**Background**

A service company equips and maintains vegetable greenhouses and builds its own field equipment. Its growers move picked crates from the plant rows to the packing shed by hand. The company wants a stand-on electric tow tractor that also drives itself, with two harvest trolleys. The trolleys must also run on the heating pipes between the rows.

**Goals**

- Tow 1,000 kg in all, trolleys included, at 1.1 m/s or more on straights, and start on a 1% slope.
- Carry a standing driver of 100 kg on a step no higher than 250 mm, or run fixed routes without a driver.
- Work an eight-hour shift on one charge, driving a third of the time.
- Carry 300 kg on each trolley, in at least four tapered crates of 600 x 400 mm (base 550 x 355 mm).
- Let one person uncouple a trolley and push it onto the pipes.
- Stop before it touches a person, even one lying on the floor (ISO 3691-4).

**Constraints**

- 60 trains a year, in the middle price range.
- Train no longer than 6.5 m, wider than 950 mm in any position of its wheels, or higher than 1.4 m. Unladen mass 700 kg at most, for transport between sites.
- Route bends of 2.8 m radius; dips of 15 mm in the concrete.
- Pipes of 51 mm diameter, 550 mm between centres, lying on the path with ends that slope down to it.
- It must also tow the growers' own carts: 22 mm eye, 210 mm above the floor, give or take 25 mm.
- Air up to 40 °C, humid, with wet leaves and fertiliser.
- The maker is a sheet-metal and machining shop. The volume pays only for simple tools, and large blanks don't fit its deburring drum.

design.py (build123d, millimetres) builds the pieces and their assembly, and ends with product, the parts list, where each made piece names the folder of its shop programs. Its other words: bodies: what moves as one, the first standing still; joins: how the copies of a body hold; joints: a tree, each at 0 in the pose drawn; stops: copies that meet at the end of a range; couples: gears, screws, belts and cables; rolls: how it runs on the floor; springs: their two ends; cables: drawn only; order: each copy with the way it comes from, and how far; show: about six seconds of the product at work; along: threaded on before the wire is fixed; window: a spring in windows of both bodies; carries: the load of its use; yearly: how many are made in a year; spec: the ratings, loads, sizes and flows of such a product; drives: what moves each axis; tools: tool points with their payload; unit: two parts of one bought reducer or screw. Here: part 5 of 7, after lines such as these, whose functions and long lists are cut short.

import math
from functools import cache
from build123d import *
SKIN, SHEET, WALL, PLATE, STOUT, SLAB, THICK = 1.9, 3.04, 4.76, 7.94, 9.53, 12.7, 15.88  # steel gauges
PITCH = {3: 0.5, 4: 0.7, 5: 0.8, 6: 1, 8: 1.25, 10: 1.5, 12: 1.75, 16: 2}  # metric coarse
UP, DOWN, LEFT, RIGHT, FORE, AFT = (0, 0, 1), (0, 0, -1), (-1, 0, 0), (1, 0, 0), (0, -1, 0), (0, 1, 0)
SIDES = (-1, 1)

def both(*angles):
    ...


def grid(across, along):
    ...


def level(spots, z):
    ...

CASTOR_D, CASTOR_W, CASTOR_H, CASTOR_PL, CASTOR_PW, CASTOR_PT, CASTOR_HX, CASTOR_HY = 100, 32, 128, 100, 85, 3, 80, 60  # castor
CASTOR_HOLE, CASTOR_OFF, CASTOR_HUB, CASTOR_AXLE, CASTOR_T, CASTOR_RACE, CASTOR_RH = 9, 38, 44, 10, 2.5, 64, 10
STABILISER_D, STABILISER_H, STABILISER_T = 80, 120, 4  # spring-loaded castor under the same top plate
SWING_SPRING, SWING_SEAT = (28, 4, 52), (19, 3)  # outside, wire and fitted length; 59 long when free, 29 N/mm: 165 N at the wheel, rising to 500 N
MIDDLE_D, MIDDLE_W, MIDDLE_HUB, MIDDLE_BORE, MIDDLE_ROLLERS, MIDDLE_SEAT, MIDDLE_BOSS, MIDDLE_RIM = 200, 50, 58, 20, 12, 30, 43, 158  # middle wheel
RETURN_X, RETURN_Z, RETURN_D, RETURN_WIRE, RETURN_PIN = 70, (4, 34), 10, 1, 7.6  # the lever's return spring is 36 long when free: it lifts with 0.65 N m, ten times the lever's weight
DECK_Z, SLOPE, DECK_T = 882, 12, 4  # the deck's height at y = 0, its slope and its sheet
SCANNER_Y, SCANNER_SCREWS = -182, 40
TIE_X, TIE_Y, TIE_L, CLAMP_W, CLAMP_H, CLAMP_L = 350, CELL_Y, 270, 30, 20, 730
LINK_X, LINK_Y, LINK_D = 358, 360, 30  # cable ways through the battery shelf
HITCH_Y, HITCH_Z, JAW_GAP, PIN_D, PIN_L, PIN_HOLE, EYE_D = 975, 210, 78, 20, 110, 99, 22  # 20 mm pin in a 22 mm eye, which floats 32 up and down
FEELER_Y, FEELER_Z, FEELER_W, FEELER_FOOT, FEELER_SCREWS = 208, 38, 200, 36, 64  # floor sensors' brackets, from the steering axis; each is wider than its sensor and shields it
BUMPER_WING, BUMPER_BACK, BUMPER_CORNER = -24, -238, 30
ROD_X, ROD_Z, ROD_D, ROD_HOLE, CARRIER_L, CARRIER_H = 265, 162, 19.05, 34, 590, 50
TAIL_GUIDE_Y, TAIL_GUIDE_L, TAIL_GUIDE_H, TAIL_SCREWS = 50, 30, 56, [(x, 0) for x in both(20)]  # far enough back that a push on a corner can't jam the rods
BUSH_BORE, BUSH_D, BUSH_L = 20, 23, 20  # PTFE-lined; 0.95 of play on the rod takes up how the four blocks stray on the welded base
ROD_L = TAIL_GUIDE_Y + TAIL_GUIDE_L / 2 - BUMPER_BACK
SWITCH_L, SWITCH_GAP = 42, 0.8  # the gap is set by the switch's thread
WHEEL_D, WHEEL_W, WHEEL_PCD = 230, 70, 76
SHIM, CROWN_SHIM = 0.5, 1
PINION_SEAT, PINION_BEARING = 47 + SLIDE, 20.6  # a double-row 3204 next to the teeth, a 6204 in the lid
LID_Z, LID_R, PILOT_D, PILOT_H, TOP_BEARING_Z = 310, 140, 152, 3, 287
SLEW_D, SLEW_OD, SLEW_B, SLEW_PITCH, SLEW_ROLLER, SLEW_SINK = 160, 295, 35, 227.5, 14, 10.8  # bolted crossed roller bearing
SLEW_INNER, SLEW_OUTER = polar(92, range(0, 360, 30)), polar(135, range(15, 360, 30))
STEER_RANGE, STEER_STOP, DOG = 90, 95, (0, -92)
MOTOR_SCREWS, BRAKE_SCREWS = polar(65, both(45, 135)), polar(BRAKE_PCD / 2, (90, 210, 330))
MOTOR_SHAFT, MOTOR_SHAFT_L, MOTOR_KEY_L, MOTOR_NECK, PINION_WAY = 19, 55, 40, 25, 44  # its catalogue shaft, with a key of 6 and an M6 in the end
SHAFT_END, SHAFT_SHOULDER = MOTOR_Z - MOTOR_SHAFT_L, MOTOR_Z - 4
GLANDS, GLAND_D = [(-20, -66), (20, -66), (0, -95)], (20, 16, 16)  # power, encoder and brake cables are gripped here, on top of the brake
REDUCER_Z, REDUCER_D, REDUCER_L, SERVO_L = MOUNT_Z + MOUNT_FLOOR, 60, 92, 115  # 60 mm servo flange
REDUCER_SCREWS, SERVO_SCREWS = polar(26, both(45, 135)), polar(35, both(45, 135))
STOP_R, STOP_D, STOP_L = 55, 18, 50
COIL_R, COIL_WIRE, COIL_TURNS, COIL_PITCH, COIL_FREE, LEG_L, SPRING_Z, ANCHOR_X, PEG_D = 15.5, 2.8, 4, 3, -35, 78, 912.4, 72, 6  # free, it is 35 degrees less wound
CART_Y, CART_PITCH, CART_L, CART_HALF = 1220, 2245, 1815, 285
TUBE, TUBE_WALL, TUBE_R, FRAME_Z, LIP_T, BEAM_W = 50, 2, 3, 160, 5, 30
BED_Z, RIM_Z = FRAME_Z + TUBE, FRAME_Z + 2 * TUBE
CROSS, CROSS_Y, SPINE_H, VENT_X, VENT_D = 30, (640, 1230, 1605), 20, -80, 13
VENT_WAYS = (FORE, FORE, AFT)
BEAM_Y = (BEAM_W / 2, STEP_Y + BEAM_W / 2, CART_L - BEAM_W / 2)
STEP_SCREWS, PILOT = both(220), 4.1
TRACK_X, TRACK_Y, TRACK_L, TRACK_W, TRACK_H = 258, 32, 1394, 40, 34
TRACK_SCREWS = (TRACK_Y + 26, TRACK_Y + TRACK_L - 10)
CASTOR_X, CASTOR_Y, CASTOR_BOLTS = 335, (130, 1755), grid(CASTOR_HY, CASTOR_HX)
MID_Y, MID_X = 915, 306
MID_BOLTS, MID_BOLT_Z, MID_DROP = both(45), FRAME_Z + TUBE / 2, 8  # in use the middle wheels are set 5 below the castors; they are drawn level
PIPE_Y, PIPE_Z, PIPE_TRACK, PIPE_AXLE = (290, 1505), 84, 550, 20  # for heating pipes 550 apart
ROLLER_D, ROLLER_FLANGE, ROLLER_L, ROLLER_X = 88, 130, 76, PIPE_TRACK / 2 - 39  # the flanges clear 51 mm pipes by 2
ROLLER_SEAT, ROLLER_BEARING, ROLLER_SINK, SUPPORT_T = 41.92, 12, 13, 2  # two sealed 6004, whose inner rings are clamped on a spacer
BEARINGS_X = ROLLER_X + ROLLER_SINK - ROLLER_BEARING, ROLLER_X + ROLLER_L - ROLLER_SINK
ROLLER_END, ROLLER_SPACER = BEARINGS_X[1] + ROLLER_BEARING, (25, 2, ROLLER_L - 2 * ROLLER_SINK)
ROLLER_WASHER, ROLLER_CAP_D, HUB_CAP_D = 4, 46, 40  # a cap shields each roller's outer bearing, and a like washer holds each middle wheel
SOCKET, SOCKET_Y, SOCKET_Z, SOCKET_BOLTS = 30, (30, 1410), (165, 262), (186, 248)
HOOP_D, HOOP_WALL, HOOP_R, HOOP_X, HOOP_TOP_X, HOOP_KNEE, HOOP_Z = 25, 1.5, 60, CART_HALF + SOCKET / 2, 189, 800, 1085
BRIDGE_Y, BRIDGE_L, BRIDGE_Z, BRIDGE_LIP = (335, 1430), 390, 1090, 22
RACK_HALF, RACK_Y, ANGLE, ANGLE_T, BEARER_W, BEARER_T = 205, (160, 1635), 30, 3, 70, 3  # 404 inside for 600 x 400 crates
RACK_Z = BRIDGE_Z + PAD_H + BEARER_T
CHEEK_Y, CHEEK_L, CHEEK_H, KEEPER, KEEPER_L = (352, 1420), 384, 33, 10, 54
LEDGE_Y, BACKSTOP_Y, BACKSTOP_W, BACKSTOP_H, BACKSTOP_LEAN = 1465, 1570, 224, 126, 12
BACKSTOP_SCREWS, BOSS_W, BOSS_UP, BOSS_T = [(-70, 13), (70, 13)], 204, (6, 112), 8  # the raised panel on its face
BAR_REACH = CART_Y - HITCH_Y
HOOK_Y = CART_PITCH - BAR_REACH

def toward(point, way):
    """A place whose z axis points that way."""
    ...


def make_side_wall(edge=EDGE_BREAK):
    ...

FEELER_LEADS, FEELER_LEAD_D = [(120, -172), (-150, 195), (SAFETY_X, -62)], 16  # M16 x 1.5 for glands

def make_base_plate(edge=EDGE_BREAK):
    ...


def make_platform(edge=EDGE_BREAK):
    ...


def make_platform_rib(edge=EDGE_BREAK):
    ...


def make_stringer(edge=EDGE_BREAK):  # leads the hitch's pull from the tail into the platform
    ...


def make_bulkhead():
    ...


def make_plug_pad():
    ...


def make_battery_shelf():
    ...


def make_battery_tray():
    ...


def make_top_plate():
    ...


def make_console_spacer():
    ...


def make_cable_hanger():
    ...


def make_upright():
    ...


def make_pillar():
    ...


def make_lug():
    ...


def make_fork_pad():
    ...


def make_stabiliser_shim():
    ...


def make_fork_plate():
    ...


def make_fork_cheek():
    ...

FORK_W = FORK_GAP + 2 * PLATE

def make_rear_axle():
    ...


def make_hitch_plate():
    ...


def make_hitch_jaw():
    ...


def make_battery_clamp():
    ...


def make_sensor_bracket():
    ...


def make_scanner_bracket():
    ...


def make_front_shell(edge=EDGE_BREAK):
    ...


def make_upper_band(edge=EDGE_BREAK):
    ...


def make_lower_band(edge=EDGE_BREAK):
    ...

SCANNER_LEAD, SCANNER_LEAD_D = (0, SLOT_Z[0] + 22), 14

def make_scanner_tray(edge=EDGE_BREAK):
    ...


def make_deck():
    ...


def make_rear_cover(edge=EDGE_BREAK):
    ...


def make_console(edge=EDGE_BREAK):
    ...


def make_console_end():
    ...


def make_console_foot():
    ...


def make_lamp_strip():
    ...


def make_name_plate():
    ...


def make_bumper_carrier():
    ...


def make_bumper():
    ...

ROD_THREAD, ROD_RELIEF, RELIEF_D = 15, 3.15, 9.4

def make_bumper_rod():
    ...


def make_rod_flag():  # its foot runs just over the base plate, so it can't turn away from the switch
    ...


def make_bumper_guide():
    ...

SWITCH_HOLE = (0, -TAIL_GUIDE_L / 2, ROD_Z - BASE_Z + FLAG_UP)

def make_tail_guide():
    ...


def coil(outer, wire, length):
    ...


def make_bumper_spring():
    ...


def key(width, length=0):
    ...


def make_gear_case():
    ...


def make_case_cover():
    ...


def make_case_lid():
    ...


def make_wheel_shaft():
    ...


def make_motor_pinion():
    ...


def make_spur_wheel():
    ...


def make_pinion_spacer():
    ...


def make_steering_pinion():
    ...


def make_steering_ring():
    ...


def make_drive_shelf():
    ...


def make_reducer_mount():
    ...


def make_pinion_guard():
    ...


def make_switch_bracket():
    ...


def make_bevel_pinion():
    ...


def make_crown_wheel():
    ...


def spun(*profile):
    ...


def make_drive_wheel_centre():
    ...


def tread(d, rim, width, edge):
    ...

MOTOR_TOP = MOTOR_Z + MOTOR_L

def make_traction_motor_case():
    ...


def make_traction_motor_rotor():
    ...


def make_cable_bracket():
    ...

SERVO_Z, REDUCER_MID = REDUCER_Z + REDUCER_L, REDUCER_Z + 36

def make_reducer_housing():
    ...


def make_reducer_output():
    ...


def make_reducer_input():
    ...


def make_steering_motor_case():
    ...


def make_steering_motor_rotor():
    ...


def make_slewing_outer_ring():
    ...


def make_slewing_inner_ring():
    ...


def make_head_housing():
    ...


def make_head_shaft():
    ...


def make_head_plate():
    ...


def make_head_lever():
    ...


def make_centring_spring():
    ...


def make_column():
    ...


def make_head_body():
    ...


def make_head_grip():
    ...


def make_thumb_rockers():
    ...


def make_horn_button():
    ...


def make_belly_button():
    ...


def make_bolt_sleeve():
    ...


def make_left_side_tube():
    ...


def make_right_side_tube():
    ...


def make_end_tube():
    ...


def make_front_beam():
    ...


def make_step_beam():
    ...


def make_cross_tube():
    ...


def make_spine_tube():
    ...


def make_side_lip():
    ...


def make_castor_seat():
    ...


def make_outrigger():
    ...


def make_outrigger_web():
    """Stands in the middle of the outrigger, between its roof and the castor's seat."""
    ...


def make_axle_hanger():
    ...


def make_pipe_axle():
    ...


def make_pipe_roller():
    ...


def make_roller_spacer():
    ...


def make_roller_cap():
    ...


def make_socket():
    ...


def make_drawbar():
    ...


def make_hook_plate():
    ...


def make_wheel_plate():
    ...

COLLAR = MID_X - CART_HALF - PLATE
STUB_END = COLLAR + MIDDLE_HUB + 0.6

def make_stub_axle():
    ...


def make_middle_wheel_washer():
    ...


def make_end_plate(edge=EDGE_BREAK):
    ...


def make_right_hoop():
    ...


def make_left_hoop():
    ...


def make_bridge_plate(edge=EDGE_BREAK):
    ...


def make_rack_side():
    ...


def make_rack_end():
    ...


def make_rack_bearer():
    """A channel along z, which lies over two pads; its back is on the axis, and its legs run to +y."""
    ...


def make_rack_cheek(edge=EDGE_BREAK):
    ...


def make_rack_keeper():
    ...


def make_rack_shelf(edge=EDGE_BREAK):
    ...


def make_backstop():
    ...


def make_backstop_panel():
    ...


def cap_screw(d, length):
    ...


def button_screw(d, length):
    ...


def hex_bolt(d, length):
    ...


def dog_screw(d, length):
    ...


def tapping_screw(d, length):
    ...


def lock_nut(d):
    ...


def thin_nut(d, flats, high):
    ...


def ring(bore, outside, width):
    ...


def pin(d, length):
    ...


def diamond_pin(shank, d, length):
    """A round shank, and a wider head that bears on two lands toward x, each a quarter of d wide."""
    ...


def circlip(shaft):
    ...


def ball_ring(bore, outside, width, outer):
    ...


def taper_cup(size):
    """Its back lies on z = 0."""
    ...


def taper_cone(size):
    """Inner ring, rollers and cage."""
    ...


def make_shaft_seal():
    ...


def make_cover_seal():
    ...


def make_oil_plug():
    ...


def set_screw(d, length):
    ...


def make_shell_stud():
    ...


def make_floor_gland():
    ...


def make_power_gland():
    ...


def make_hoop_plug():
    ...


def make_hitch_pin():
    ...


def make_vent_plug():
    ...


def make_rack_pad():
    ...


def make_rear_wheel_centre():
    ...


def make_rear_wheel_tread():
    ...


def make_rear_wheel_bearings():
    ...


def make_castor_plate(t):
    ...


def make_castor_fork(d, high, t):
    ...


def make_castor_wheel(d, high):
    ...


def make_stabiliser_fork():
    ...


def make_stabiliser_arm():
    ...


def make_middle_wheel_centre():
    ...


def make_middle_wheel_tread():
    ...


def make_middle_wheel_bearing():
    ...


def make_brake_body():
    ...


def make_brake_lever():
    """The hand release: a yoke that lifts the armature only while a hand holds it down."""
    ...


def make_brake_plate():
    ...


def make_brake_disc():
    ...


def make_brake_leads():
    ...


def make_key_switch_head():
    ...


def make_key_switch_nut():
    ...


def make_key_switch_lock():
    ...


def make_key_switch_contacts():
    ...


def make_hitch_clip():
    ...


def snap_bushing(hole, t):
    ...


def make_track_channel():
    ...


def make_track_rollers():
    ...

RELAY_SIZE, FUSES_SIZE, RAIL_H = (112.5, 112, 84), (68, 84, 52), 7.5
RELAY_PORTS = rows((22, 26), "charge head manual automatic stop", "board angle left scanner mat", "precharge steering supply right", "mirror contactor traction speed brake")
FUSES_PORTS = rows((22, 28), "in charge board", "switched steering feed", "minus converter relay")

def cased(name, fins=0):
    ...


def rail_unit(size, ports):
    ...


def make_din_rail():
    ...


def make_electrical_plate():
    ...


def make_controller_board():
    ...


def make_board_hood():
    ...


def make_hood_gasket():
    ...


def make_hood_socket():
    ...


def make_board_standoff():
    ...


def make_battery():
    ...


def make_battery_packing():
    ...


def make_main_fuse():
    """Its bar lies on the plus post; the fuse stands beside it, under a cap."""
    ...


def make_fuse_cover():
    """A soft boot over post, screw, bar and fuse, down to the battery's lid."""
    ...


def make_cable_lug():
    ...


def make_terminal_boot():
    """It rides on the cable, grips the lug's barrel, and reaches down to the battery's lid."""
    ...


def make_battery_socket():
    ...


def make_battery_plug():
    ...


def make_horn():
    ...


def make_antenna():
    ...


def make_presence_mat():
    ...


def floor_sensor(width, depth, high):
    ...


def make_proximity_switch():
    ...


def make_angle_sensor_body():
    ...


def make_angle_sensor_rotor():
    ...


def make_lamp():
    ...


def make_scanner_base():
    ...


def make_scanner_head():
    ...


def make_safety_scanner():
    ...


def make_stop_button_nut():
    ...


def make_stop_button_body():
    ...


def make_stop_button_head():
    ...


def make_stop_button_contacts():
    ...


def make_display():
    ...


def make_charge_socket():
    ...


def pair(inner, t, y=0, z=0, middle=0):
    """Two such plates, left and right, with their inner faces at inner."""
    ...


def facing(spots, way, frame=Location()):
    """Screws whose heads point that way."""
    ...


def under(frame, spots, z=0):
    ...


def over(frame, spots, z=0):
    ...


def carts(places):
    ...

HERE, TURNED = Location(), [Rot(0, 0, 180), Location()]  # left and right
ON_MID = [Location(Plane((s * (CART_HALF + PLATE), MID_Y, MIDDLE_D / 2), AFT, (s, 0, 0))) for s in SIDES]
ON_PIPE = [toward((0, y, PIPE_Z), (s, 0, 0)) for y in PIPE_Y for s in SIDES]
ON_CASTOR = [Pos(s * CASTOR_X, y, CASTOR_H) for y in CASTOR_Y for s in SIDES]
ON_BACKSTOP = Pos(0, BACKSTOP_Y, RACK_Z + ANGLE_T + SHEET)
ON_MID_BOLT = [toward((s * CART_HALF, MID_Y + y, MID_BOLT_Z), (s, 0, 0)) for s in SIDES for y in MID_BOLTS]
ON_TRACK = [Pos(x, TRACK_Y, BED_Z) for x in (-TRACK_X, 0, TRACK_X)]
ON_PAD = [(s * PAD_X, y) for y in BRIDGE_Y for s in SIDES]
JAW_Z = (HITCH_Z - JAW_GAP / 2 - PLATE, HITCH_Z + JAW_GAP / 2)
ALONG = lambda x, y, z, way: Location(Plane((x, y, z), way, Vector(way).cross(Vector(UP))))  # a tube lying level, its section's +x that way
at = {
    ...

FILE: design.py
    "End tube": carts([ALONG(0, TUBE / 2, BED_Z - TUBE / 2, FORE), ALONG(0, CART_L - TUBE / 2, BED_Z - TUBE / 2, AFT)]),
    "Front beam": carts([ALONG(0, BEAM_Y[0], BED_Z + TUBE / 2, FORE)]),
    "Step beam": carts([ALONG(0, y, BED_Z + TUBE / 2, FORE) for y in BEAM_Y[1:]]),
    "Side lip": carts([ALONG(s * (CART_HALF - LIP_T / 2), CART_L / 2, BED_Z + TUBE / 2, LEFT) for s in SIDES]),
    "Cross tube": carts([ALONG(0, y, FRAME_Z + CROSS / 2, way) for y, way in zip(CROSS_Y, VENT_WAYS)]),
    "Vent plug": carts([toward((-way[1] * VENT_X, y + way[1] * CROSS / 2, FRAME_Z + CROSS / 2), way) for y, way in zip(CROSS_Y, VENT_WAYS)]),
    "Spine tube": carts([ALONG(0, CART_L / 2, BED_Z - SPINE_H / 2, LEFT)]),
    "Outrigger": carts([Pos(0, y) * turned for y in CASTOR_Y for turned in TURNED]),
    "Outrigger web": carts([Pos(0, y) * turned * Location(Plane.XZ) for y in CASTOR_Y for turned in TURNED]),
    "Castor seat": carts([Pos(0, y, CASTOR_H) * turned for y in CASTOR_Y for turned in TURNED]),
    "Axle hanger": carts([p for y in PIPE_Y for p in pair(CART_HALF - TUBE - PLATE, PLATE, y, PIPE_Z)]),
    "Pipe axle": carts(ON_PIPE[::2]),
    "Socket": carts([Pos(s * HOOP_X, y, sum(SOCKET_Z) / 2) for y in SOCKET_Y for s in SIDES]),
    "Drawbar": carts([Pos(0, -BAR_REACH, HITCH_Z - SLAB / 2) * TURNED[0]]),
    "Hook plate": carts([Pos(0, HOOK_Y, z) for z in JAW_Z]),
    **{f"Castor {part}": carts([p * Rot(0, 0, -90) for p in ON_CASTOR]) for part in ("plate", "fork", "wheel")},
    "Castor bolt": carts([q for p in ON_CASTOR for q in under(p, CASTOR_BOLTS, -CASTOR_PT)]),
    "Wheel plate": carts(pair(CART_HALF, PLATE, MID_Y, MIDDLE_D / 2)),
    "Stub axle": carts(ON_MID),
    "Bolt sleeve": carts([toward((s * (CART_HALF - TUBE / 2), MID_Y + y, MID_BOLT_Z), RIGHT) for y in MID_BOLTS for s in SIDES]),
    "Bolt washer": carts([p * Pos(0, 0, PLATE) for p in ON_MID_BOLT]), "Nut washer": carts([p * toward((0, 0, -TUBE), DOWN) for p in ON_MID_BOLT]),
    "Wheel plate bolt": carts([p * Pos(0, 0, PLATE + 2) for p in ON_MID_BOLT]), "Wheel plate nut": carts([p * toward((0, 0, -TUBE - 2), DOWN) for p in ON_MID_BOLT]),
    **{f"Middle wheel {part}": carts([p * Pos(0, 0, (COLLAR + STUB_END - MIDDLE_HUB) / 2) for p in ON_MID]) for part in ("centre", "tread", "bearing")},
    "Middle wheel washer": carts([p * Pos(0, 0, STUB_END) for p in ON_MID]),
    "Middle wheel screw": carts([p * Pos(0, 0, STUB_END + SHEET) for p in ON_MID]),
    "Pipe roller": carts([p * Pos(0, 0, ROLLER_X) for p in ON_PIPE]),
    **{f"Roller bearing {part} ring": carts([p * Pos(0, 0, x) for p in ON_PIPE for x in BEARINGS_X]) for part in ("inner", "outer")},
    "Support ring": carts([p * Pos(0, 0, BEARINGS_X[0] - SUPPORT_T) for p in ON_PIPE]),
    "Roller spacer": carts([p * Pos(0, 0, ROLLER_X + ROLLER_L / 2) for p in ON_PIPE]),
    "Roller washer": carts([p * Pos(0, 0, ROLLER_END) for p in ON_PIPE]),
    "Roller cap": carts([p * Pos(0, 0, ROLLER_END + ROLLER_WASHER) for p in ON_PIPE]),
    "Roller screw": carts([p * Pos(0, 0, ROLLER_END + ROLLER_WASHER + SHEET) for p in ON_PIPE]),
    "Track channel": carts(ON_TRACK), "Track rollers": carts(ON_TRACK),
    "Track screw": carts(over(HERE, [(x, y) for x in (-TRACK_X, 0, TRACK_X) for y in TRACK_SCREWS], BED_Z + 1)),
    "End plate": carts([HERE]),
    "End plate screw": carts(over(HERE, [(x, y) for x in STEP_SCREWS for y in BEAM_Y[1:]], RIM_Z + SKIN)),
    "Left hoop": carts([HERE]), "Right hoop": carts([HERE]),
    "Hoop plug": carts(under(HERE, [(s * HOOP_X, y) for y in SOCKET_Y for s in SIDES], SOCKET_Z[0])),
    "Bridge plate": carts([Pos(0, y, BRIDGE_Z) for y in BRIDGE_Y]),
    "Socket bolt": carts(facing([(s * HOOP_X, y - SOCKET / 2, z) for y in SOCKET_Y for s in SIDES for z in SOCKET_BOLTS], FORE)),
    "Socket nut": carts(facing([(s * HOOP_X, y + SOCKET / 2, z) for y in SOCKET_Y for s in SIDES for z in SOCKET_BOLTS], AFT)),
    "Rack pad": carts(over(HERE, ON_PAD, BRIDGE_Z)),
    "Lower pad screw": carts(under(HERE, ON_PAD, BRIDGE_Z - SKIN)),
    "Upper pad screw": carts(over(HERE, ON_PAD, RACK_Z)),
    "Rack side": carts([ALONG(s * RACK_HALF, sum(RACK_Y) / 2, RACK_Z, (-s, 0, 0)) for s in SIDES]),
    "Rack end": carts([ALONG(0, RACK_Y[0], RACK_Z, AFT), ALONG(0, RACK_Y[1], RACK_Z, FORE)]),
    "Rack bearer": carts([ALONG(0, y, RACK_Z, FORE) * Rot(0, 0, 180) for y in BRIDGE_Y]),
    "Rack cheek": carts([p for y in CHEEK_Y for p in pair(RACK_HALF - SHEET, SHEET, y, RACK_Z)]),
    "Rack keeper": carts([Pos(s * (RACK_HALF + KEEPER / 2), y, RACK_Z + 3 - KEEPER_L / 2) for y in BRIDGE_Y for s in SIDES]),
    "Rack shelf": carts([Pos(0, 0, RACK_Z + ANGLE_T)]),
    "Backstop": carts([ON_BACKSTOP]), "Backstop panel": carts([ON_BACKSTOP * Rot(90 + BACKSTOP_LEAN, 0, 0)]),
    "Backstop screw": carts(over(ON_BACKSTOP, BACKSTOP_SCREWS, SKIN)),
    "Backstop nut": carts(under(ON_BACKSTOP, BACKSTOP_SCREWS, -SHEET)),
}


def placed(name, piece):
    return [place * piece for place in at[name]]


if __name__ == "__main__":
    assembly = Compound(children=[
        *placed("Base plate", make_base_plate()),  # Base plate
        *placed("Side wall", make_side_wall()),  # Side wall
        *placed("Platform", make_platform()),  # Platform
        *placed("Platform rib", make_platform_rib()),  # Platform rib
        *placed("Stringer", make_stringer()),  # Stringer
        *placed("Bulkhead", make_bulkhead()),  # Bulkhead
        *placed("Battery shelf", make_battery_shelf()),  # Battery shelf
        *placed("Battery tray", make_battery_tray()),  # Battery tray
        *placed("Top plate", make_top_plate()),  # Top plate
        *placed("Cable hanger", make_cable_hanger()),  # Cable hanger
        *placed("Console spacer", make_console_spacer()),  # Console spacer
        *placed("Upright", make_upright()),  # Upright
        *placed("Pillar", make_pillar()),  # Pillar
        *placed("Fork pad", make_fork_pad()),  # Fork pad
        *placed("Plug pad", make_plug_pad()),  # Plug pad
        *placed("Cover lug", make_lug()),  # Cover lug
        *placed("Panel lug", make_lug()),  # Panel lug
        *placed("Shell lug", make_lug()),  # Shell lug
        *placed("Band lug", make_lug()),  # Band lug
        *placed("Stabiliser shim", make_stabiliser_shim()),  # Stabiliser shim
        *placed("Stabiliser plate", make_castor_plate(STABILISER_T)),  # Stabiliser plate
        *placed("Stabiliser fork", make_stabiliser_fork()),  # Stabiliser fork
        *placed("Stabiliser arm", make_stabiliser_arm()),  # Stabiliser arm
        *placed("Stabiliser spring", coil(*SWING_SPRING)),  # Stabiliser spring
        *placed("Stabiliser wheel", make_castor_wheel(STABILISER_D, STABILISER_H)),  # Stabiliser wheel
        *placed("Stabiliser bolt", hex_bolt(8, 16)),  # Stabiliser bolt
        *placed("Fork plate", make_fork_plate()),  # Fork plate
        *placed("Fork cheek", make_fork_cheek()),  # Fork cheek
        *placed("Hitch plate", make_hitch_plate()),  # Hitch plate
        *placed("Hitch jaw", make_hitch_jaw()),  # Hitch jaw
        *placed("Battery clamp", make_battery_clamp()),  # Battery clamp
        *placed("Head plate", make_head_plate()),  # Head plate
        *placed("Head lever", make_head_lever()),  # Head lever
        *placed("Pinion guard", make_pinion_guard()),  # Pinion guard
        *placed("Switch bracket", make_switch_bracket()),  # Switch bracket
        *placed("Rear axle", make_rear_axle()),  # Rear axle
        *placed("Fork bolt", hex_bolt(10, 20)),  # Fork bolt
        *placed("Rear wheel centre", make_rear_wheel_centre()),  # Rear wheel centre
        *placed("Rear wheel tread", make_rear_wheel_tread()),  # Rear wheel tread
        *placed("Rear wheel bearings", make_rear_wheel_bearings()),  # Rear wheel bearings
        *placed("Rear axle nut", lock_nut(16)),  # Rear axle nut
        *placed("Hitch bolt", hex_bolt(12, 30)),  # Hitch bolt
        *placed("Hitch nut", lock_nut(12)),  # Hitch nut
        *placed("Hitch pin", make_hitch_pin()),  # Hitch pin
        *placed("Hitch washer", ring(21, 37, 3)),  # Hitch washer
        *placed("Hitch clip", make_hitch_clip()),  # Hitch clip
        *placed("Gear case", make_gear_case()),  # Gear case
        *placed("Case lid", make_case_lid()),  # Case lid
        *placed("Case cover", make_case_cover()),  # Case cover
        *placed("Reducer mount", make_reducer_mount()),  # Reducer mount
        *placed("Tail guide", make_tail_guide()),  # Tail guide
        *placed("Bumper guide", make_bumper_guide()),  # Bumper guide
        *placed("Wheel shaft", make_wheel_shaft()),  # Wheel shaft
        *placed("Motor pinion", make_motor_pinion()),  # Motor pinion
        *placed("Spur wheel", make_spur_wheel()),  # Spur wheel
        *placed("Steering pinion", make_steering_pinion()),  # Steering pinion
        *placed("Steering ring", make_steering_ring()),  # Steering ring
        *placed("Pinion spacer", make_pinion_spacer()),  # Pinion spacer
        *placed("Drive shelf", make_drive_shelf()),  # Drive shelf
        *placed("Shaft seal", make_shaft_seal()),  # Shaft seal
        *placed("Cover seal", make_cover_seal()),  # Cover seal
        *placed("Oil plug", make_oil_plug()),  # Oil plug
        *placed("Cover screw", cap_screw(6, 20)),  # Cover screw
        *placed("Wheel bearing cup", taper_cup(32008)),  # Wheel bearing cup
        *placed("Wheel bearing cone", taper_cone(32008)),  # Wheel bearing cone
        *placed("Cover bearing cup", taper_cup(30205)),  # Cover bearing cup
        *placed("Cover bearing cone", taper_cone(30205)),  # Cover bearing cone
        *placed("Crown wheel", make_crown_wheel()),  # Crown wheel
        *placed("Bevel pinion", make_bevel_pinion()),  # Bevel pinion
        *placed("Crown key", key(10)),  # Crown key
        *placed("Spur key", key(6)),  # Spur key
        *placed("Motor key", key(6, MOTOR_KEY_L)),  # Motor key
        *placed("Pinion key", key(5)),  # Pinion key
        *placed("Crown shim", ring(40.1, 50, CROWN_SHIM)),  # Crown shim
        *placed("Hub shim", ring(35.1, 45, CROWN_SHIM)),  # Hub shim
        *placed("Cup shim", ring(42.1, 52, SHIM)),  # Cup shim
        *placed("Lid shim", ring(37.1, 47, SHIM)),  # Lid shim
        *placed("Bearing shim", ring(25.1, 35, SHIM)),  # Bearing shim
        *placed("Pinion shim", ring(20.1, 28, SHIM)),  # Pinion shim
        *placed("Crown circlip", circlip(35)),  # Crown circlip
        *placed("Spur circlip", circlip(20)),  # Spur circlip
        *placed("Drive wheel centre", make_drive_wheel_centre()),  # Drive wheel centre
        *placed("Drive wheel tread", tread(WHEEL_D, 194, WHEEL_W, 6)),  # Drive wheel tread
        *placed("Wheel bolt", hex_bolt(10, 25)),  # Wheel bolt
        *placed("Lower bearing inner ring", ball_ring(20, 47, PINION_BEARING, False)),  # Lower bearing inner ring
        *placed("Lower bearing outer ring", ball_ring(20, 47, PINION_BEARING, True)),  # Lower bearing outer ring
        *placed("Pinion bearing inner ring", ball_ring(20, 47, 14, False)),  # Pinion bearing inner ring
        *placed("Pinion bearing outer ring", ball_ring(20, 47, 14, True)),  # Pinion bearing outer ring
        *placed("Case dowel", pin(8, 24)),  # Case dowel
        *placed("Case diamond pin", diamond_pin(6, 8, 24)),  # Case diamond pin
        *placed("Case screw", cap_screw(8, 25)),  # Case screw
        *placed("Traction motor case", make_traction_motor_case()),  # Traction motor case
        *placed("Traction motor rotor", make_traction_motor_rotor()),  # Traction motor rotor
        *placed("Motor washer", ring(6.4, 25, 3)),  # Motor washer
        *placed("Motor end screw", cap_screw(6, 16)),  # Motor end screw
        *placed("Motor screw", cap_screw(8, 25)),  # Motor screw
        *placed("Brake body", make_brake_body()),  # Brake body
        *placed("Brake plate", make_brake_plate()),  # Brake plate
        *placed("Brake leads", make_brake_leads()),  # Brake leads
        *placed("Brake lever", make_brake_lever()),  # Brake lever
        *placed("Brake lever spring", coil(RETURN_D, RETURN_WIRE, RETURN_Z[1] - RETURN_Z[0])),  # Brake lever spring
        *placed("Brake disc", make_brake_disc()),  # Brake disc
        *placed("Brake screw", cap_screw(5, 65)),  # Brake screw
        *placed("Cable bracket", make_cable_bracket()),  # Cable bracket
        *placed("Power gland", make_power_gland()),  # Power gland
        *placed("Signal gland", make_floor_gland()),  # Signal gland
        *placed("Shelf bolt", hex_bolt(12, 40)),  # Shelf bolt
        *placed("Shelf nut", lock_nut(12)),  # Shelf nut
        *placed("Slewing outer ring", make_slewing_outer_ring()),  # Slewing outer ring
        *placed("Slewing inner ring", make_slewing_inner_ring()),  # Slewing inner ring
        *placed("Outer ring screw", cap_screw(10, 35)),  # Outer ring screw
        *placed("Inner ring screw", cap_screw(10, 25)),  # Inner ring screw
        *placed("Lid screw", cap_screw(10, 40)),  # Lid screw
        *placed("Steering dog", cap_screw(10, 12)),  # Steering dog
        *placed("Reducer housing", make_reducer_housing()),  # Reducer housing
        *placed("Reducer output", make_reducer_output()),  # Reducer output
        *placed("Reducer input", make_reducer_input()),  # Reducer input
        *placed("Mount screw", cap_screw(8, 30)),  # Mount screw
        *placed("Guard screw", cap_screw(8, 12)),  # Guard screw
        *placed("Reducer screw", cap_screw(5, 12)),  # Reducer screw
        *placed("Pinion washer", ring(5.3, 25, 1.5)),  # Pinion washer
        *placed("Pinion screw", cap_screw(5, 12)),  # Pinion screw
        *placed("Steering motor case", make_steering_motor_case()),  # Steering motor case
        *placed("Steering motor rotor", make_steering_motor_rotor()),  # Steering motor rotor
        *placed("Servo screw", cap_screw(5, 16)),  # Servo screw
        *placed("Bracket screw", cap_screw(6, 12)),  # Bracket screw
        *placed("Proximity switch", make_proximity_switch()),  # Proximity switch
        *placed("Switch nut", thin_nut(12, 17, 4)),  # Switch nut
        *placed("Lower band", make_lower_band()),  # Lower band
        *placed("Upper band", make_upper_band()),  # Upper band
        *placed("Scanner tray", make_scanner_tray()),  # Scanner tray
        *placed("Front shell", make_front_shell()),  # Front shell
        *placed("Scanner base", make_scanner_base()),  # Scanner base
        *placed("Scanner head", make_scanner_head()),  # Scanner head
        *placed("Scanner screw", cap_screw(3, 8)),  # Scanner screw
        *placed("Band screw", cap_screw(6, 16)),  # Band screw
        *placed("Shell screw", button_screw(6, 12)),  # Shell screw
        *placed("Shell stud", make_shell_stud()),  # Shell stud
        *placed("Lamp strip", make_lamp_strip()),  # Lamp strip
        *placed("Name plate", make_name_plate()),  # Name plate
        *placed("Lamp", make_lamp()),  # Lamp
        *placed("Lamp screw", tapping_screw(2.9, 9.5)),  # Lamp screw
        *placed("Bumper", make_bumper()),  # Bumper
        *placed("Bumper carrier", make_bumper_carrier()),  # Bumper carrier
        *placed("Bumper rod", make_bumper_rod()),  # Bumper rod
        *placed("Bumper spring", make_bumper_spring()),  # Bumper spring
        *placed("Centring spring", make_centring_spring()),  # Centring spring
        *placed("Guide bush", ring(BUSH_BORE, BUSH_D, BUSH_L)),  # Guide bush
        *placed("Guide screw", cap_screw(6, 55)),  # Guide screw
        *placed("Tail guide screw", cap_screw(6, 65)),  # Tail guide screw
        *placed("Rod flag", make_rod_flag()),  # Rod flag
        *placed("Rod screw", cap_screw(8, 12)),  # Rod screw
        *placed("Deck", make_deck()),  # Deck
        *placed("Stop button body", make_stop_button_body()),  # Stop button body
        *placed("Stop button head", make_stop_button_head()),  # Stop button head
        *placed("Stop button nut", make_stop_button_nut()),  # Stop button nut
        *placed("Stop button contacts", make_stop_button_contacts()),  # Stop button contacts
        *placed("Console", make_console()),  # Console
        *placed("Console end", make_console_end()),  # Console end
        *placed("Console foot", make_console_foot()),  # Console foot
        *placed("Console screw", cap_screw(8, 20)),  # Console screw
        *placed("Key switch head", make_key_switch_head()),  # Key switch head
        *placed("Key switch lock", make_key_switch_lock()),  # Key switch lock
        *placed("Key switch nut", make_key_switch_nut()),  # Key switch nut
        *placed("Key switch contacts", make_key_switch_contacts()),  # Key switch contacts
        *placed("Display", make_display()),  # Display
        *placed("Charge socket", make_charge_socket()),  # Charge socket
        *placed("Dash screw", button_screw(4, 12)),  # Dash screw
        *placed("Dash nut", lock_nut(4)),  # Dash nut
        *placed("Head housing", make_head_housing()),  # Head housing
        *placed("Head shaft", make_head_shaft()),  # Head shaft
        *placed("Column", make_column()),  # Column
        *placed("Flange screw", cap_screw(5, 10)),  # Flange screw
        *placed("Head bearing inner ring", ball_ring(25, 47, 12, False)),  # Head bearing inner ring
        *placed("Head bearing outer ring", ball_ring(25, 47, 12, True)),  # Head bearing outer ring
        *placed("Angle sensor body", make_angle_sensor_body()),  # Angle sensor body
        *placed("Angle sensor rotor", make_angle_sensor_rotor()),  # Angle sensor rotor
        *placed("Rotor set screw", set_screw(4, 6)),  # Rotor set screw
        *placed("Barrel screw", cap_screw(5, 25)),  # Barrel screw
        *placed("Barrel dowel", pin(4, 20)),  # Barrel dowel
        *placed("Barrel diamond pin", diamond_pin(3, 4, 20)),  # Barrel diamond pin
        *placed("Stop sleeve", ring(10.5, STOP_D, STOP_L)),  # Stop sleeve
        *placed("Stop screw", cap_screw(10, 60)),  # Stop screw
        *placed("Lever set screw", dog_screw(8, 16)),  # Lever set screw
        *placed("Spring pin", pin(PEG_D, 35)),  # Spring pin
        *placed("Anchor pin", pin(PEG_D, 60)),  # Anchor pin
        *placed("Column set screw", dog_screw(10, 30)),  # Column set screw
        *placed("Head body", make_head_body()),  # Head body
        *placed("Head grip", make_head_grip()),  # Head grip
        *placed("Thumb rockers", make_thumb_rockers()),  # Thumb rockers
        *placed("Horn button", make_horn_button()),  # Horn button
        *placed("Belly button", make_belly_button()),  # Belly button
        *placed("Head screw", cap_screw(8, 20)),  # Head screw
        *placed("Rear cover", make_rear_cover()),  # Rear cover
        *placed("Rear cover screw", button_screw(6, 12)),  # Rear cover screw
        *placed("Electrical plate", make_electrical_plate()),  # Electrical plate
        *placed("Sensor bracket", make_sensor_bracket()),  # Sensor bracket
        *placed("Panel screw", cap_screw(6, 12)),  # Panel screw
        *placed("Traction drive", cased("Traction drive", 10)),  # Traction drive
        *placed("Steering drive", cased("Steering drive", 6)),  # Steering drive
        *placed("Contactor", cased("Contactor")),  # Contactor
        *placed("Precharge module", cased("Precharge module")),  # Precharge module
        *placed("Converter", cased("Converter", 4)),  # Converter
        *placed("Radio", cased("Radio")),  # Radio
        *placed("Antenna", make_antenna()),  # Antenna
        *placed("Unit screw", cap_screw(4, 8)),  # Unit screw
        *placed("DIN rail", make_din_rail()),  # DIN rail
        *placed("Safety relay", rail_unit(RELAY_SIZE, RELAY_PORTS)),  # Safety relay
        *placed("Fuse block", rail_unit(FUSES_SIZE, FUSES_PORTS)),  # Fuse block
        *placed("Board standoff", make_board_standoff()),  # Board standoff
        *placed("Controller board", make_controller_board()),  # Controller board
        *placed("Board screw", cap_screw(3, 6)),  # Board screw
        *placed("Board hood", make_board_hood()),  # Board hood
        *placed("Hood gasket", make_hood_gasket()),  # Hood gasket
        *placed("Hood screw", cap_screw(4, 10)),  # Hood screw
        *placed("Hood socket", make_hood_socket()),  # Hood socket
        *placed("Hood nut", thin_nut(16, 19, 3)),  # Hood nut
        *placed("Shelf grommet", snap_bushing(LINK_D, WALL)),  # Shelf grommet
        *placed("Scanner grommet", snap_bushing(SCANNER_LEAD_D, SKIN)),  # Scanner grommet
        *placed("Floor gland", make_floor_gland()),  # Floor gland
        *placed("Grommet", snap_bushing(20, SHEET)),  # Grommet
        *placed("Battery", make_battery()),  # Battery
        *placed("Battery packing", make_battery_packing()),  # Battery packing
        *placed("Main fuse", make_main_fuse()),  # Main fuse
        *placed("Post screw", cap_screw(8, 12)),  # Post screw
        *placed("Fuse cover", make_fuse_cover()),  # Fuse cover
        *placed("Cable lug", make_cable_lug()),  # Cable lug
        *placed("Lug bolt", hex_bolt(8, 12)),  # Lug bolt
        *placed("Terminal boot", make_terminal_boot()),  # Terminal boot
        *placed("Tie rod", spun((0, -TIE_L), (8, -TIE_L, 0.6), (8, 0, 0.6), (0, 0))),  # Tie rod
        *placed("Tie nut", lock_nut(8)),  # Tie nut
        *placed("Battery socket", make_battery_socket()),  # Battery socket
        *placed("Battery plug", make_battery_plug()),  # Battery plug
        *placed("Plug screw", cap_screw(4, 30)),  # Plug screw
        *placed("Horn", make_horn()),  # Horn
        *placed("Horn screw", cap_screw(6, 12)),  # Horn screw
        *placed("Presence mat", make_presence_mat()),  # Presence mat
        *placed("Mat screw", button_screw(5, 10)),  # Mat screw
        *placed("Guide sensor", floor_sensor(180, 22, 20)),  # Guide sensor
        *placed("Tag reader", floor_sensor(90, 30, 45)),  # Tag reader
        *placed("Sensor bracket screw", cap_screw(6, 16)),  # Sensor bracket screw
        *placed("Sensor screw", cap_screw(4, 12)),  # Sensor screw
        *placed("Safety scanner", make_safety_scanner()),  # Safety scanner
        *placed("Scanner bracket", make_scanner_bracket()),  # Scanner bracket
        *placed("Safety scanner screw", cap_screw(5, 12)),  # Safety scanner screw
        *placed("Scanner bracket screw", cap_screw(6, 12)),  # Scanner bracket screw
        *placed("Left side tube", make_left_side_tube()),  # Left side tube
        *placed("Right side tube", make_right_side_tube()),  # Right side tube
        *placed("End tube", make_end_tube()),  # End tube
        *placed("Front beam", make_front_beam()),  # Front beam
        *placed("Step beam", make_step_beam()),  # Step beam
        *placed("Side lip", make_side_lip()),  # Side lip
        *placed("Cross tube", make_cross_tube()),  # Cross tube
        *placed("Spine tube", make_spine_tube()),  # Spine tube
        *placed("Outrigger", make_outrigger()),  # Outrigger
        *placed("Outrigger web", make_outrigger_web()),  # Outrigger web
        *placed("Castor seat", make_castor_seat()),  # Castor seat
        *placed("Axle hanger", make_axle_hanger()),  # Axle hanger
        *placed("Pipe axle", make_pipe_axle()),  # Pipe axle
        *placed("Socket", make_socket()),  # Socket
        *placed("Drawbar", make_drawbar()),  # Drawbar
        *placed("Hook plate", make_hook_plate()),  # Hook plate
        *placed("Bolt sleeve", make_bolt_sleeve()),  # Bolt sleeve
        *placed("Wheel plate", make_wheel_plate()),  # Wheel plate
        *placed("Stub axle", make_stub_axle()),  # Stub axle
        *placed("Vent plug", make_vent_plug()),  # Vent plug
        *placed("Castor plate", make_castor_plate(CASTOR_T)),  # Castor plate
        *placed("Castor fork", make_castor_fork(CASTOR_D, CASTOR_H, CASTOR_T)),  # Castor fork
        *placed("Castor wheel", make_castor_wheel(CASTOR_D, CASTOR_H)),  # Castor wheel
        *placed("Castor bolt", hex_bolt(8, 12)),  # Castor bolt
        *placed("Wheel plate bolt", hex_bolt(10, 80)),  # Wheel plate bolt
        *placed("Bolt washer", ring(10.5, 20, 2)),  # Bolt washer
        *placed("Nut washer", ring(10.5, 20, 2)),  # Nut washer
        *placed("Wheel plate nut", lock_nut(10)),  # Wheel plate nut
        *placed("Middle wheel centre", make_middle_wheel_centre()),  # Middle wheel centre
        *placed("Middle wheel bearing", make_middle_wheel_bearing()),  # Middle wheel bearing
        *placed("Middle wheel tread", make_middle_wheel_tread()),  # Middle wheel tread
        *placed("Middle wheel washer", make_middle_wheel_washer()),  # Middle wheel washer
        *placed("Middle wheel screw", hex_bolt(10, 20)),  # Middle wheel screw
        *placed("Pipe roller", make_pipe_roller()),  # Pipe roller
        *placed("Roller bearing inner ring", ball_ring(PIPE_AXLE, 42, ROLLER_BEARING, False)),  # Roller bearing inner ring
        *placed("Roller bearing outer ring", ball_ring(PIPE_AXLE, 42, ROLLER_BEARING, True)),  # Roller bearing outer ring
        *placed("Support ring", ring(20.1, 28, SUPPORT_T)),  # Support ring
        *placed("Roller spacer", make_roller_spacer()),  # Roller spacer
        *placed("Roller washer", ring(8.4, 23, ROLLER_WASHER)),  # Roller washer
        *placed("Roller cap", make_roller_cap()),  # Roller cap
        *placed("Roller screw", hex_bolt(8, 20)),  # Roller screw
        *placed("Track channel", make_track_channel()),  # Track channel
        *placed("Track rollers", make_track_rollers()),  # Track rollers
        *placed("Track screw", tapping_screw(4.8, 13)),  # Track screw
        *placed("End plate", make_end_plate()),  # End plate
        *placed("Bridge plate", make_bridge_plate()),  # Bridge plate
        *placed("End plate screw", tapping_screw(4.8, 13)),  # End plate screw
        *placed("Left hoop", make_left_hoop()),  # Left hoop
        *placed("Right hoop", make_right_hoop()),  # Right hoop
        *placed("Socket bolt", hex_bolt(6, 40)),  # Socket bolt
        *placed("Socket nut", lock_nut(6)),  # Socket nut
        *placed("Hoop plug", make_hoop_plug()),  # Hoop plug

        *placed("Rack pad", make_rack_pad()),  # Rack pad
        *placed("Lower pad screw", button_screw(8, 12)),  # Lower pad screw
        *placed("Upper pad screw", button_screw(8, 12)),  # Upper pad screw
        *placed("Rack side", make_rack_side()),  # Rack side
        *placed("Rack end", make_rack_end()),  # Rack end
        *placed("Rack bearer", make_rack_bearer()),  # Rack bearer
        *placed("Rack cheek", make_rack_cheek()),  # Rack cheek
        *placed("Rack keeper", make_rack_keeper()),  # Rack keeper
        *placed("Rack shelf", make_rack_shelf()),  # Rack shelf
        *placed("Backstop", make_backstop()),  # Backstop
        *placed("Backstop panel", make_backstop_panel()),  # Backstop panel
        *placed("Backstop screw", button_screw(5, 12)),  # Backstop screw
        *placed("Backstop nut", lock_nut(5)),  # Backstop nut
    ])

# ---------------------------------------------------------------- the product
STEEL, C45, ALUMINIUM = "mild steel S235", "steel C45", "aluminium 6061-T6"
GREEN, LIME, BLACK, ZINC = "#48b862 paint", "#74b456 paint", "#2a282c paint", "zinc steel"
TRACTION_MOTOR = "servo motor 48 V 1570 W, 5 N m at 3000 rpm, 110 flange, shaft 19 x 55, oil seal, safety-rated magnetic sin/cos encoder, second shaft end"
STEERING_MOTOR = "servo motor 48 V 400 W, 1.27 N m at 3000 rpm, 60 flange, safety-rated multiturn absolute encoder"
REDUCER = "planetary reducer 35:1, size 60, 44 N m"
BRAKE = "spring-applied brake 8 N m, 24 V, bore 19, 103 x 49.8, flange, spring-return hand release"
SLEWING = "bolted crossed roller bearing 160 x 295 x 35, static 173 kN"
DRIVE_WHEEL = "polyurethane drive wheel 230 x 70, five holes, cast iron, 1120 kg"
REAR_WHEEL = "polyurethane wheel 150 x 50, bore 20, ball-bearing, cast iron, 600 kg"
MIDDLE_WHEEL = "elastic solid rubber wheel 200 x 50, bore 20, roller bearing, 400 kg"
CASTOR = "swivel castor, top plate 100 x 85, 100 x 32 nylon, 150 kg"
STABILISER = "spring-loaded swivel castor, top plate 100 x 85, 80 x 32 cast nylon, 120 high, 18 travel from 165 to 500 N, 350 kg on its stop"
DOUBLE_ROW = "double-row angular contact ball bearing 3204, sealed, 20 x 47 x 20.6"
CONNECTOR = "battery connector pair 120 A, 2 poles, keyed, with handle"
TRACK = "roller track 40 x 44, 1394 long, plastic rollers in a steel channel"
TILLER_HEAD = "tiller head for industrial trucks, 24 V, with thumb rockers and their direction contacts, horn and two-channel belly buttons"
STOP_BUTTON = "mushroom stop button for a 22 mm hole, flat 40 mm head, latching, two break contacts"
KEY_SWITCH = "panel key switch 22 mm, 3 positions, maintained, three blocks of 2 NO"  # off in the middle; one block closes at manual, one at automatic, the middle one at both
SCANNER = "laser scanner 24 V 4 W, 270 degrees, warning field to 5 m, 50 x 50 x 75"  # in the slot; it only slows the train, and is no part of the stop circuit
SAFETY_SCANNER = "safety laser scanner, IEC 61496 type 3, PL d, SIL 2, two OSSDs, 8 switched stop fields to 3 m, 275 degrees, 80 ms, 24 V 5 W, IP65, M12 8-pole, 80 x 80 x 86"
ANGLE_SENSOR = "hollow-shaft Hall angle sensor, two channels, 5 V, bore 25, set-screw collar"


def made(folder, material, finish, **more):
    return {"folder": folder, "material": material, "finish": finish, **more}


def bought(what, finish=None, grams=None, material=None, **more):
    return {word: value for word, value in {"bought": what, "finish": finish, "grams": grams, "material": material, **more}.items() if value is not None}


def thread(d, start, way, length, pitch=None, male=False):
    return {"male": male, "d": d, "pitch": pitch or PITCH[d], "from": list(start), "to": list(Vector(start) + Vector(way) * length)}


FEELER_THREADS = [thread(4, (x, 0, FEELER_Z + 10), FORE, 10) for x in both(FEELER_SCREWS / 2)]
PIECES = {
    "Base plate": made("base_plate", STEEL, GREEN, threads=[thread(16, p, DOWN, SLAB, 1.5) for p in level(FEELER_LEADS, SLAB)]),
    "Side wall": made("side_wall", STEEL, GREEN),
    "Platform": made("platform", STEEL, GREEN),
    "Platform rib": made("platform_rib", STEEL, GREEN),
    "Stringer": made("stringer", STEEL, GREEN),
    "Bulkhead": made("bulkhead", STEEL, GREEN),
    "Battery shelf": made("battery_shelf", STEEL, GREEN),
    "Battery tray": made("battery_tray", STEEL, GREEN),
    "Top plate": made("top_plate", STEEL, GREEN),
    "Cable hanger": made("cable_hanger", STEEL, GREEN),
    "Console spacer": made("console_spacer", STEEL, GREEN),
    "Upright": made("upright", STEEL, GREEN),
    "Pillar": made("pillar", STEEL, GREEN),
    "Fork pad": made("fork_pad", STEEL, GREEN),
    "Plug pad": made("plug_pad", STEEL, GREEN),
    "Cover lug": made("lug", STEEL, GREEN),
    "Panel lug": made("lug", STEEL, GREEN),
    "Shell lug": made("lug", STEEL, GREEN),
    "Band lug": made("lug", STEEL, BLACK),
    "Stabiliser shim": made("stabiliser_shim", STEEL, ZINC),
    "Stabiliser plate": bought(STABILISER, ZINC, 300, "zinc steel"),
    "Stabiliser fork": bought(STABILISER, ZINC, 760, "zinc steel"),
    "Stabiliser arm": bought(STABILISER, ZINC, 310, "zinc steel"),
    "Stabiliser spring": bought(STABILISER, "steel", 63, "spring steel"),
    "Stabiliser wheel": bought(STABILISER, "#d8d0b8 plastic", 130, "pa6"),
    "Stabiliser bolt": bought("ISO4017 M8x16 with locking patch"),
    "Fork plate": made("fork_plate", STEEL, ZINC),
    "Fork cheek": made("fork_cheek", STEEL, ZINC),
    "Hitch plate": made("hitch_plate", STEEL, ZINC),
    "Hitch jaw": made("hitch_jaw", STEEL, ZINC),
    "Battery clamp": made("battery_clamp", STEEL, ZINC),
    "Head plate": made("head_plate", STEEL, ZINC),
    "Head lever": made("head_lever", STEEL, ZINC),
    "Pinion guard": made("pinion_guard", STEEL, ZINC),
    "Switch bracket": made("switch_bracket", STEEL, ZINC, threads=[thread(12, (*DOG, 0), UP, WALL, 1)]),
    "Rear axle": made("rear_axle", C45, ZINC, threads=[thread(16, (0, 0, -25 - FORK_W), UP, 22, male=True)]),
    "Fork bolt": bought("ISO4017 M10x20 with locking patch"),
    "Rear wheel centre": bought(REAR_WHEEL, "#c4c8d0 paint", 1779, "cast iron"),
    "Rear wheel tread": bought(REAR_WHEEL, "#f0a030 plastic", 264, "polyurethane"),
    "Rear wheel bearings": bought(REAR_WHEEL, "steel", 246, "bearing steel"),
    "Rear axle nut": bought("ISO7040 M16"),
    "Hitch bolt": bought("ISO4017 M12x30"),
    "Hitch nut": bought("ISO7040 M12"),
    "Hitch pin": bought("drop pin with bow handle, 20 x 110, 5 mm cross hole, zinc-plated", ZINC, 440, "steel C45"),
    "Hitch washer": bought("ISO7089 M20"),
    "Hitch clip": bought("R-clip 4 mm, for 16 to 20 mm pin, DIN11024, zinc-plated", ZINC, 18, "spring steel", flexible=True),
    "Gear case": made("gear_case", "cast iron", "dark grey paint"),
    "Case lid": made("case_lid", ALUMINIUM, "aluminium"),
    "Case cover": made("case_cover", ALUMINIUM, "aluminium"),
    "Reducer mount": made("reducer_mount", ALUMINIUM, "aluminium"),
    "Tail guide": made("tail_guide", ALUMINIUM, "aluminium", threads=[thread(12, SWITCH_HOLE, AFT, TAIL_GUIDE_L, 1)]),
    "Bumper guide": made("bumper_guide", ALUMINIUM, "aluminium"),
    "Wheel shaft": made("wheel_shaft", "alloy steel 42CrMo4", "ground steel"),
    "Motor pinion": made("motor_pinion", "case-hardening steel 16MnCr5", "steel"),
    "Spur wheel": made("spur_wheel", "case-hardening steel 16MnCr5", "steel"),
    "Steering pinion": made("steering_pinion", "case-hardening steel 16MnCr5", "steel"),
    "Steering ring": made("steering_ring", C45, ZINC),
    "Pinion spacer": made("pinion_spacer", "free-cutting steel 11SMnPb30", "steel"),
    "Drive shelf": made("drive_shelf", STEEL, BLACK),
    "Shaft seal": bought("rotary shaft seal 45 x 62 x 7, type AS, nbr", "black rubber", 22, "rubber"),
    "Cover seal": bought("ORING 160x3", "black rubber"),
    "Oil plug": bought("screw plug DIN908 M12x1.5, steel, hexagon socket 6, with bonded seal", ZINC, 13, "mild steel S235", threads=[thread(12, (0, 0, 0), DOWN, 12, 1.5, True)]),
    "Cover screw": bought("ISO4762 M6x20 with locking patch"),
    "Wheel bearing cup": bought("taper roller bearing 32008, 40 x 68 x 19", "ground steel", 89, "bearing steel 100Cr6"),
    "Wheel bearing cone": bought("taper roller bearing 32008, 40 x 68 x 19", "ground steel", 181, "bearing steel 100Cr6"),
    "Cover bearing cup": bought("taper roller bearing 30205, 25 x 52 x 16.25", "ground steel", 52, "bearing steel 100Cr6"),
    "Cover bearing cone": bought("taper roller bearing 30205, 25 x 52 x 16.25", "ground steel", 100, "bearing steel 100Cr6"),
    "Crown wheel": bought("bevel gear, module 2.5, 63 teeth, bore 35, case-hardened", "steel", 2480, "case-hardening steel 16MnCr5"),
    "Bevel pinion": bought("bevel pinion shaft, module 2.5, 9 teeth, shaft 20, case-hardened", "steel", 350, "case-hardening steel 16MnCr5"),
    "Crown key": bought("parallel key DIN 6885 A 10 x 8 x 40", "steel", 24, "steel C45"),
    "Spur key": bought("parallel key DIN 6885 A 6 x 6 x 20", "steel", 5, "steel C45"),
    "Motor key": bought("parallel key DIN 6885 A 6 x 6 x 40", "steel", 11, "steel C45"),
    "Pinion key": bought("parallel key DIN 6885 A 5 x 5 x 20", "steel", 4, "steel C45"),
    "Crown shim": bought("shim ring 40 x 50 x 1, steel, DIN 988", "steel", 5.5, "steel strip, cold rolled"),
    "Hub shim": bought("shim ring 35 x 45 x 1, steel, DIN 988", "steel", 4.9, "steel strip, cold rolled"),
    "Cup shim": bought("shim ring 42 x 52 x 0.5, steel, DIN 988", "steel", 2.9, "steel strip, cold rolled"),
    "Lid shim": bought("shim ring 37 x 47 x 0.5, steel, DIN 988", "steel", 2.6, "steel strip, cold rolled"),
    "Bearing shim": bought("shim ring 25 x 35 x 0.5, steel, DIN 988", "steel", 1.85, "steel strip, cold rolled"),
    "Pinion shim": bought("shim ring 20 x 28 x 0.5, steel, DIN 988", "steel", 1.2, "steel strip, cold rolled"),
    "Crown circlip": bought("shaft circlip DIN 471 35 x 1.5, groove 33 x 1.6", "blackened spring steel", 4, "spring steel"),
    "Spur circlip": bought("shaft circlip DIN 471 20 x 1.2, groove 19 x 1.3", "blackened spring steel", 1.3, "spring steel"),
    "Drive wheel centre": bought(DRIVE_WHEEL, "grey paint", 4400, "cast iron"),
    "Drive wheel tread": bought(DRIVE_WHEEL, "#f0a030 plastic", 1000, "polyurethane"),
    "Wheel bolt": bought("ISO4017 M10x25 with locking patch"),
    "Lower bearing inner ring": bought(DOUBLE_ROW, "ground steel", 55, "bearing steel 100Cr6"),
    "Lower bearing outer ring": bought(DOUBLE_ROW, "ground steel", 105, "bearing steel 100Cr6"),
    "Pinion bearing inner ring": bought("BEARING 6204"),
    "Pinion bearing outer ring": bought("BEARING 6204"),
    "Case dowel": bought("ISO2338 8x24"),
    "Case diamond pin": bought("diamond locating pin, hardened, shank 6 m6 x 12, head 7.96 x 12", "steel", 6, "steel"),
    "Case screw": bought("ISO4762 M8x25 with locking patch"),
    "Traction motor case": bought(TRACTION_MOTOR, "black paint", 5200, "aluminium", threads=[thread(5, p, DOWN, 14) for p in level(BRAKE_SCREWS, MOTOR_TOP)]),
    "Traction motor rotor": bought(TRACTION_MOTOR, "steel", 2300, "steel", threads=[thread(6, (0, 0, SHAFT_END), UP, 16)]),
    "Motor washer": bought("shaft end washer M6 x 25 x 3, hardened", "blackened steel", 11, "steel C45"),
    "Motor end screw": bought("ISO4762 M6x16 with locking patch"),
    "Motor screw": bought("ISO4762 M8x25 with locking patch"),
    "Brake body": bought(BRAKE, ZINC, 1439, "mild steel S235"),
    "Brake plate": bought(BRAKE, "nitrided grey steel", 348, "mild steel S235"),
    "Brake leads": bought(BRAKE, "red silicone", 0.3, "copper wire in silicone"),
    "Brake lever": bought(BRAKE, ZINC, 110, "mild steel S235"),
    "Brake lever spring": bought(BRAKE, "steel", 2, "spring steel"),
    "Brake disc": bought(BRAKE, "black linings", 144, "steel hub, aluminium disc with linings"),
    "Brake screw": bought("ISO4762 M5x65 with locking patch"),
    "Cable bracket": made("cable_bracket", STEEL, ZINC, threads=[thread(d, p, UP, WALL, 1.5) for d, p in zip(GLAND_D, level(GLANDS, 0))]),
    "Power gland": bought("cable gland M20 x 1.5, cable 7 to 13 mm, nylon, IP68", "black plastic", 13, "pa6", threads=[thread(20, (0, 0, 0), DOWN, 8, 1.5, True)]),
    "Signal gland": bought("GLAND M16", "black plastic"),
    "Shelf bolt": bought("ISO4017 M12x40"),
    "Shelf nut": bought("ISO7040 M12"),
    "Slewing outer ring": bought(SLEWING, "ground steel", 6546, "bearing steel"),
    "Slewing inner ring": bought(SLEWING, "ground steel", 4854, "bearing steel", threads=[thread(10, p, UP, SLEW_B) for p in level(SLEW_INNER, 0)]),
    "Outer ring screw": bought("ISO4762 M10x35 with locking patch"),
    "Inner ring screw": bought("ISO4762 M10x25 with locking patch"),
    "Lid screw": bought("ISO4762 M10x40 with locking patch"),
    "Steering dog": bought("ISO4762 M10x12 with locking patch"),
    "Reducer housing": bought(REDUCER, "aluminium", 750, "steel", threads=[thread(5, p, UP, 10) for p in level(REDUCER_SCREWS, REDUCER_Z)] + [thread(5, p, DOWN, 12) for p in level(SERVO_SCREWS, SERVO_Z)]),
    "Reducer output": bought(REDUCER, "steel", 310, "steel", threads=[thread(5, (0, 0, LID_Z - 0.5), UP, 12)]),
    "Reducer input": bought(REDUCER, "steel", 240, "steel"),
    "Mount screw": bought("ISO4762 M8x30 with locking patch"),
    "Guard screw": bought("ISO4762 M8x12 with locking patch"),
    "Reducer screw": bought("ISO4762 M5x12 with locking patch"),
    "Pinion washer": bought("penny washer M5 x 25 x 1.5", ZINC, 5.5, "mild steel S235"),
    "Pinion screw": bought("ISO4762 M5x12 with locking patch"),
    "Steering motor case": bought(STEERING_MOTOR, "black paint", 950, "aluminium"),
    "Steering motor rotor": bought(STEERING_MOTOR, "steel", 400, "steel"),
    "Servo screw": bought("ISO4762 M5x16 with locking patch"),
    "Bracket screw": bought("ISO4762 M6x12 with locking patch"),
    "Proximity switch": bought("inductive proximity switch M12x1, 24 V, 2 mm, fail-safe", "nickel", 25, "brass", threads=[thread(12, (0, 0, 1), UP, SWITCH_L - 7, 1, True)]),
    "Switch nut": bought("lock nut M12x1, brass, nickel-plated", "nickel", 4, "brass", threads=[thread(12, (0, 0, 0), UP, 4, 1)]),
    "Lower band": made("lower_band", STEEL, BLACK),
    "Upper band": made("upper_band", STEEL, BLACK),
    "Scanner tray": made("scanner_tray", STEEL, BLACK),
    "Front shell": made("front_shell", STEEL, GREEN),
    "Scanner base": bought(SCANNER, "#2a9aa4 paint", 100, "aluminium", threads=[thread(3, p, UP, 8) for p in level(grid(SCANNER_SCREWS, SCANNER_SCREWS), 0)]),
    "Scanner head": bought(SCANNER, "#8a8480 plastic", 40, "PC"),
    "Scanner screw": bought("ISO4762 M3x8"),
    "Band screw": bought("ISO4762 M6x16 with locking patch"),
    "Shell screw": bought("ISO7380 M6x12", "blackened steel"),
    "Shell stud": bought("shoulder screw 8 x 10, M6, ISO 7379, 12.9", "blackened steel", 11, "alloy steel", threads=[thread(6, (0, 0, -2.6), DOWN, 8.4, male=True)]),
    "Lamp strip": made("lamp_strip", "ABS", "#28262a plastic"),
    "Name plate": made("name_plate", "acrylic", "#28262a plastic"),
    "Lamp": bought("LED signal lamp, amber, 24 V 3 W, 97 x 51, rear flange", "#ffb050 plastic", 90, "PC"),
    "Lamp screw": bought("TAPPING 2.9x9.5"),
    "Bumper": made("bumper", "foam", "#46464e plastic"),
    "Bumper carrier": made("bumper_carrier", STEEL, ZINC, threads=[thread(12, (s * ROD_X, BUMPER_BACK, ROD_Z), FORE, THICK) for s in SIDES]),
    "Bumper rod": made("bumper_rod", "stainless steel 303", "stainless steel", threads=[thread(12, (0, 0, -ROD_THREAD), UP, ROD_THREAD - ROD_RELIEF, male=True), thread(8, (0, 0, ROD_L), DOWN, 13)]),
    "Bumper spring": made("bumper_spring", "spring steel", "steel"),
    "Centring spring": made("centring_spring", "spring steel", "steel"),
    "Guide bush": bought("wrapped composite bush 20 x 23 x 20", "tin-plated steel", 15, "mild steel strip with sintered bronze and PTFE lining"),
    "Guide screw": bought("ISO4762 M6x55 with locking patch"),
    "Tail guide screw": bought("ISO4762 M6x65 with locking patch"),
    "Rod flag": made("rod_flag", STEEL, ZINC),
    "Rod screw": bought("ISO4762 M8x12 with locking patch"),
    "Deck": made("deck", "ABS", "#4a4a62 plastic"),
    "Stop button body": bought(STOP_BUTTON, "#8c1820 plastic", 14, "pa6", threads=[thread(22, (0, 0, -0.5), DOWN, 12.5, 1.5, True)]),
    "Stop button head": bought(STOP_BUTTON, "#e02838 plastic", 14, "pa6"),
    "Stop button nut": bought(STOP_BUTTON, "grey plastic", 4, "pa6", threads=[thread(22, (0, 0, -DECK_T), DOWN, 6, 1.5)]),
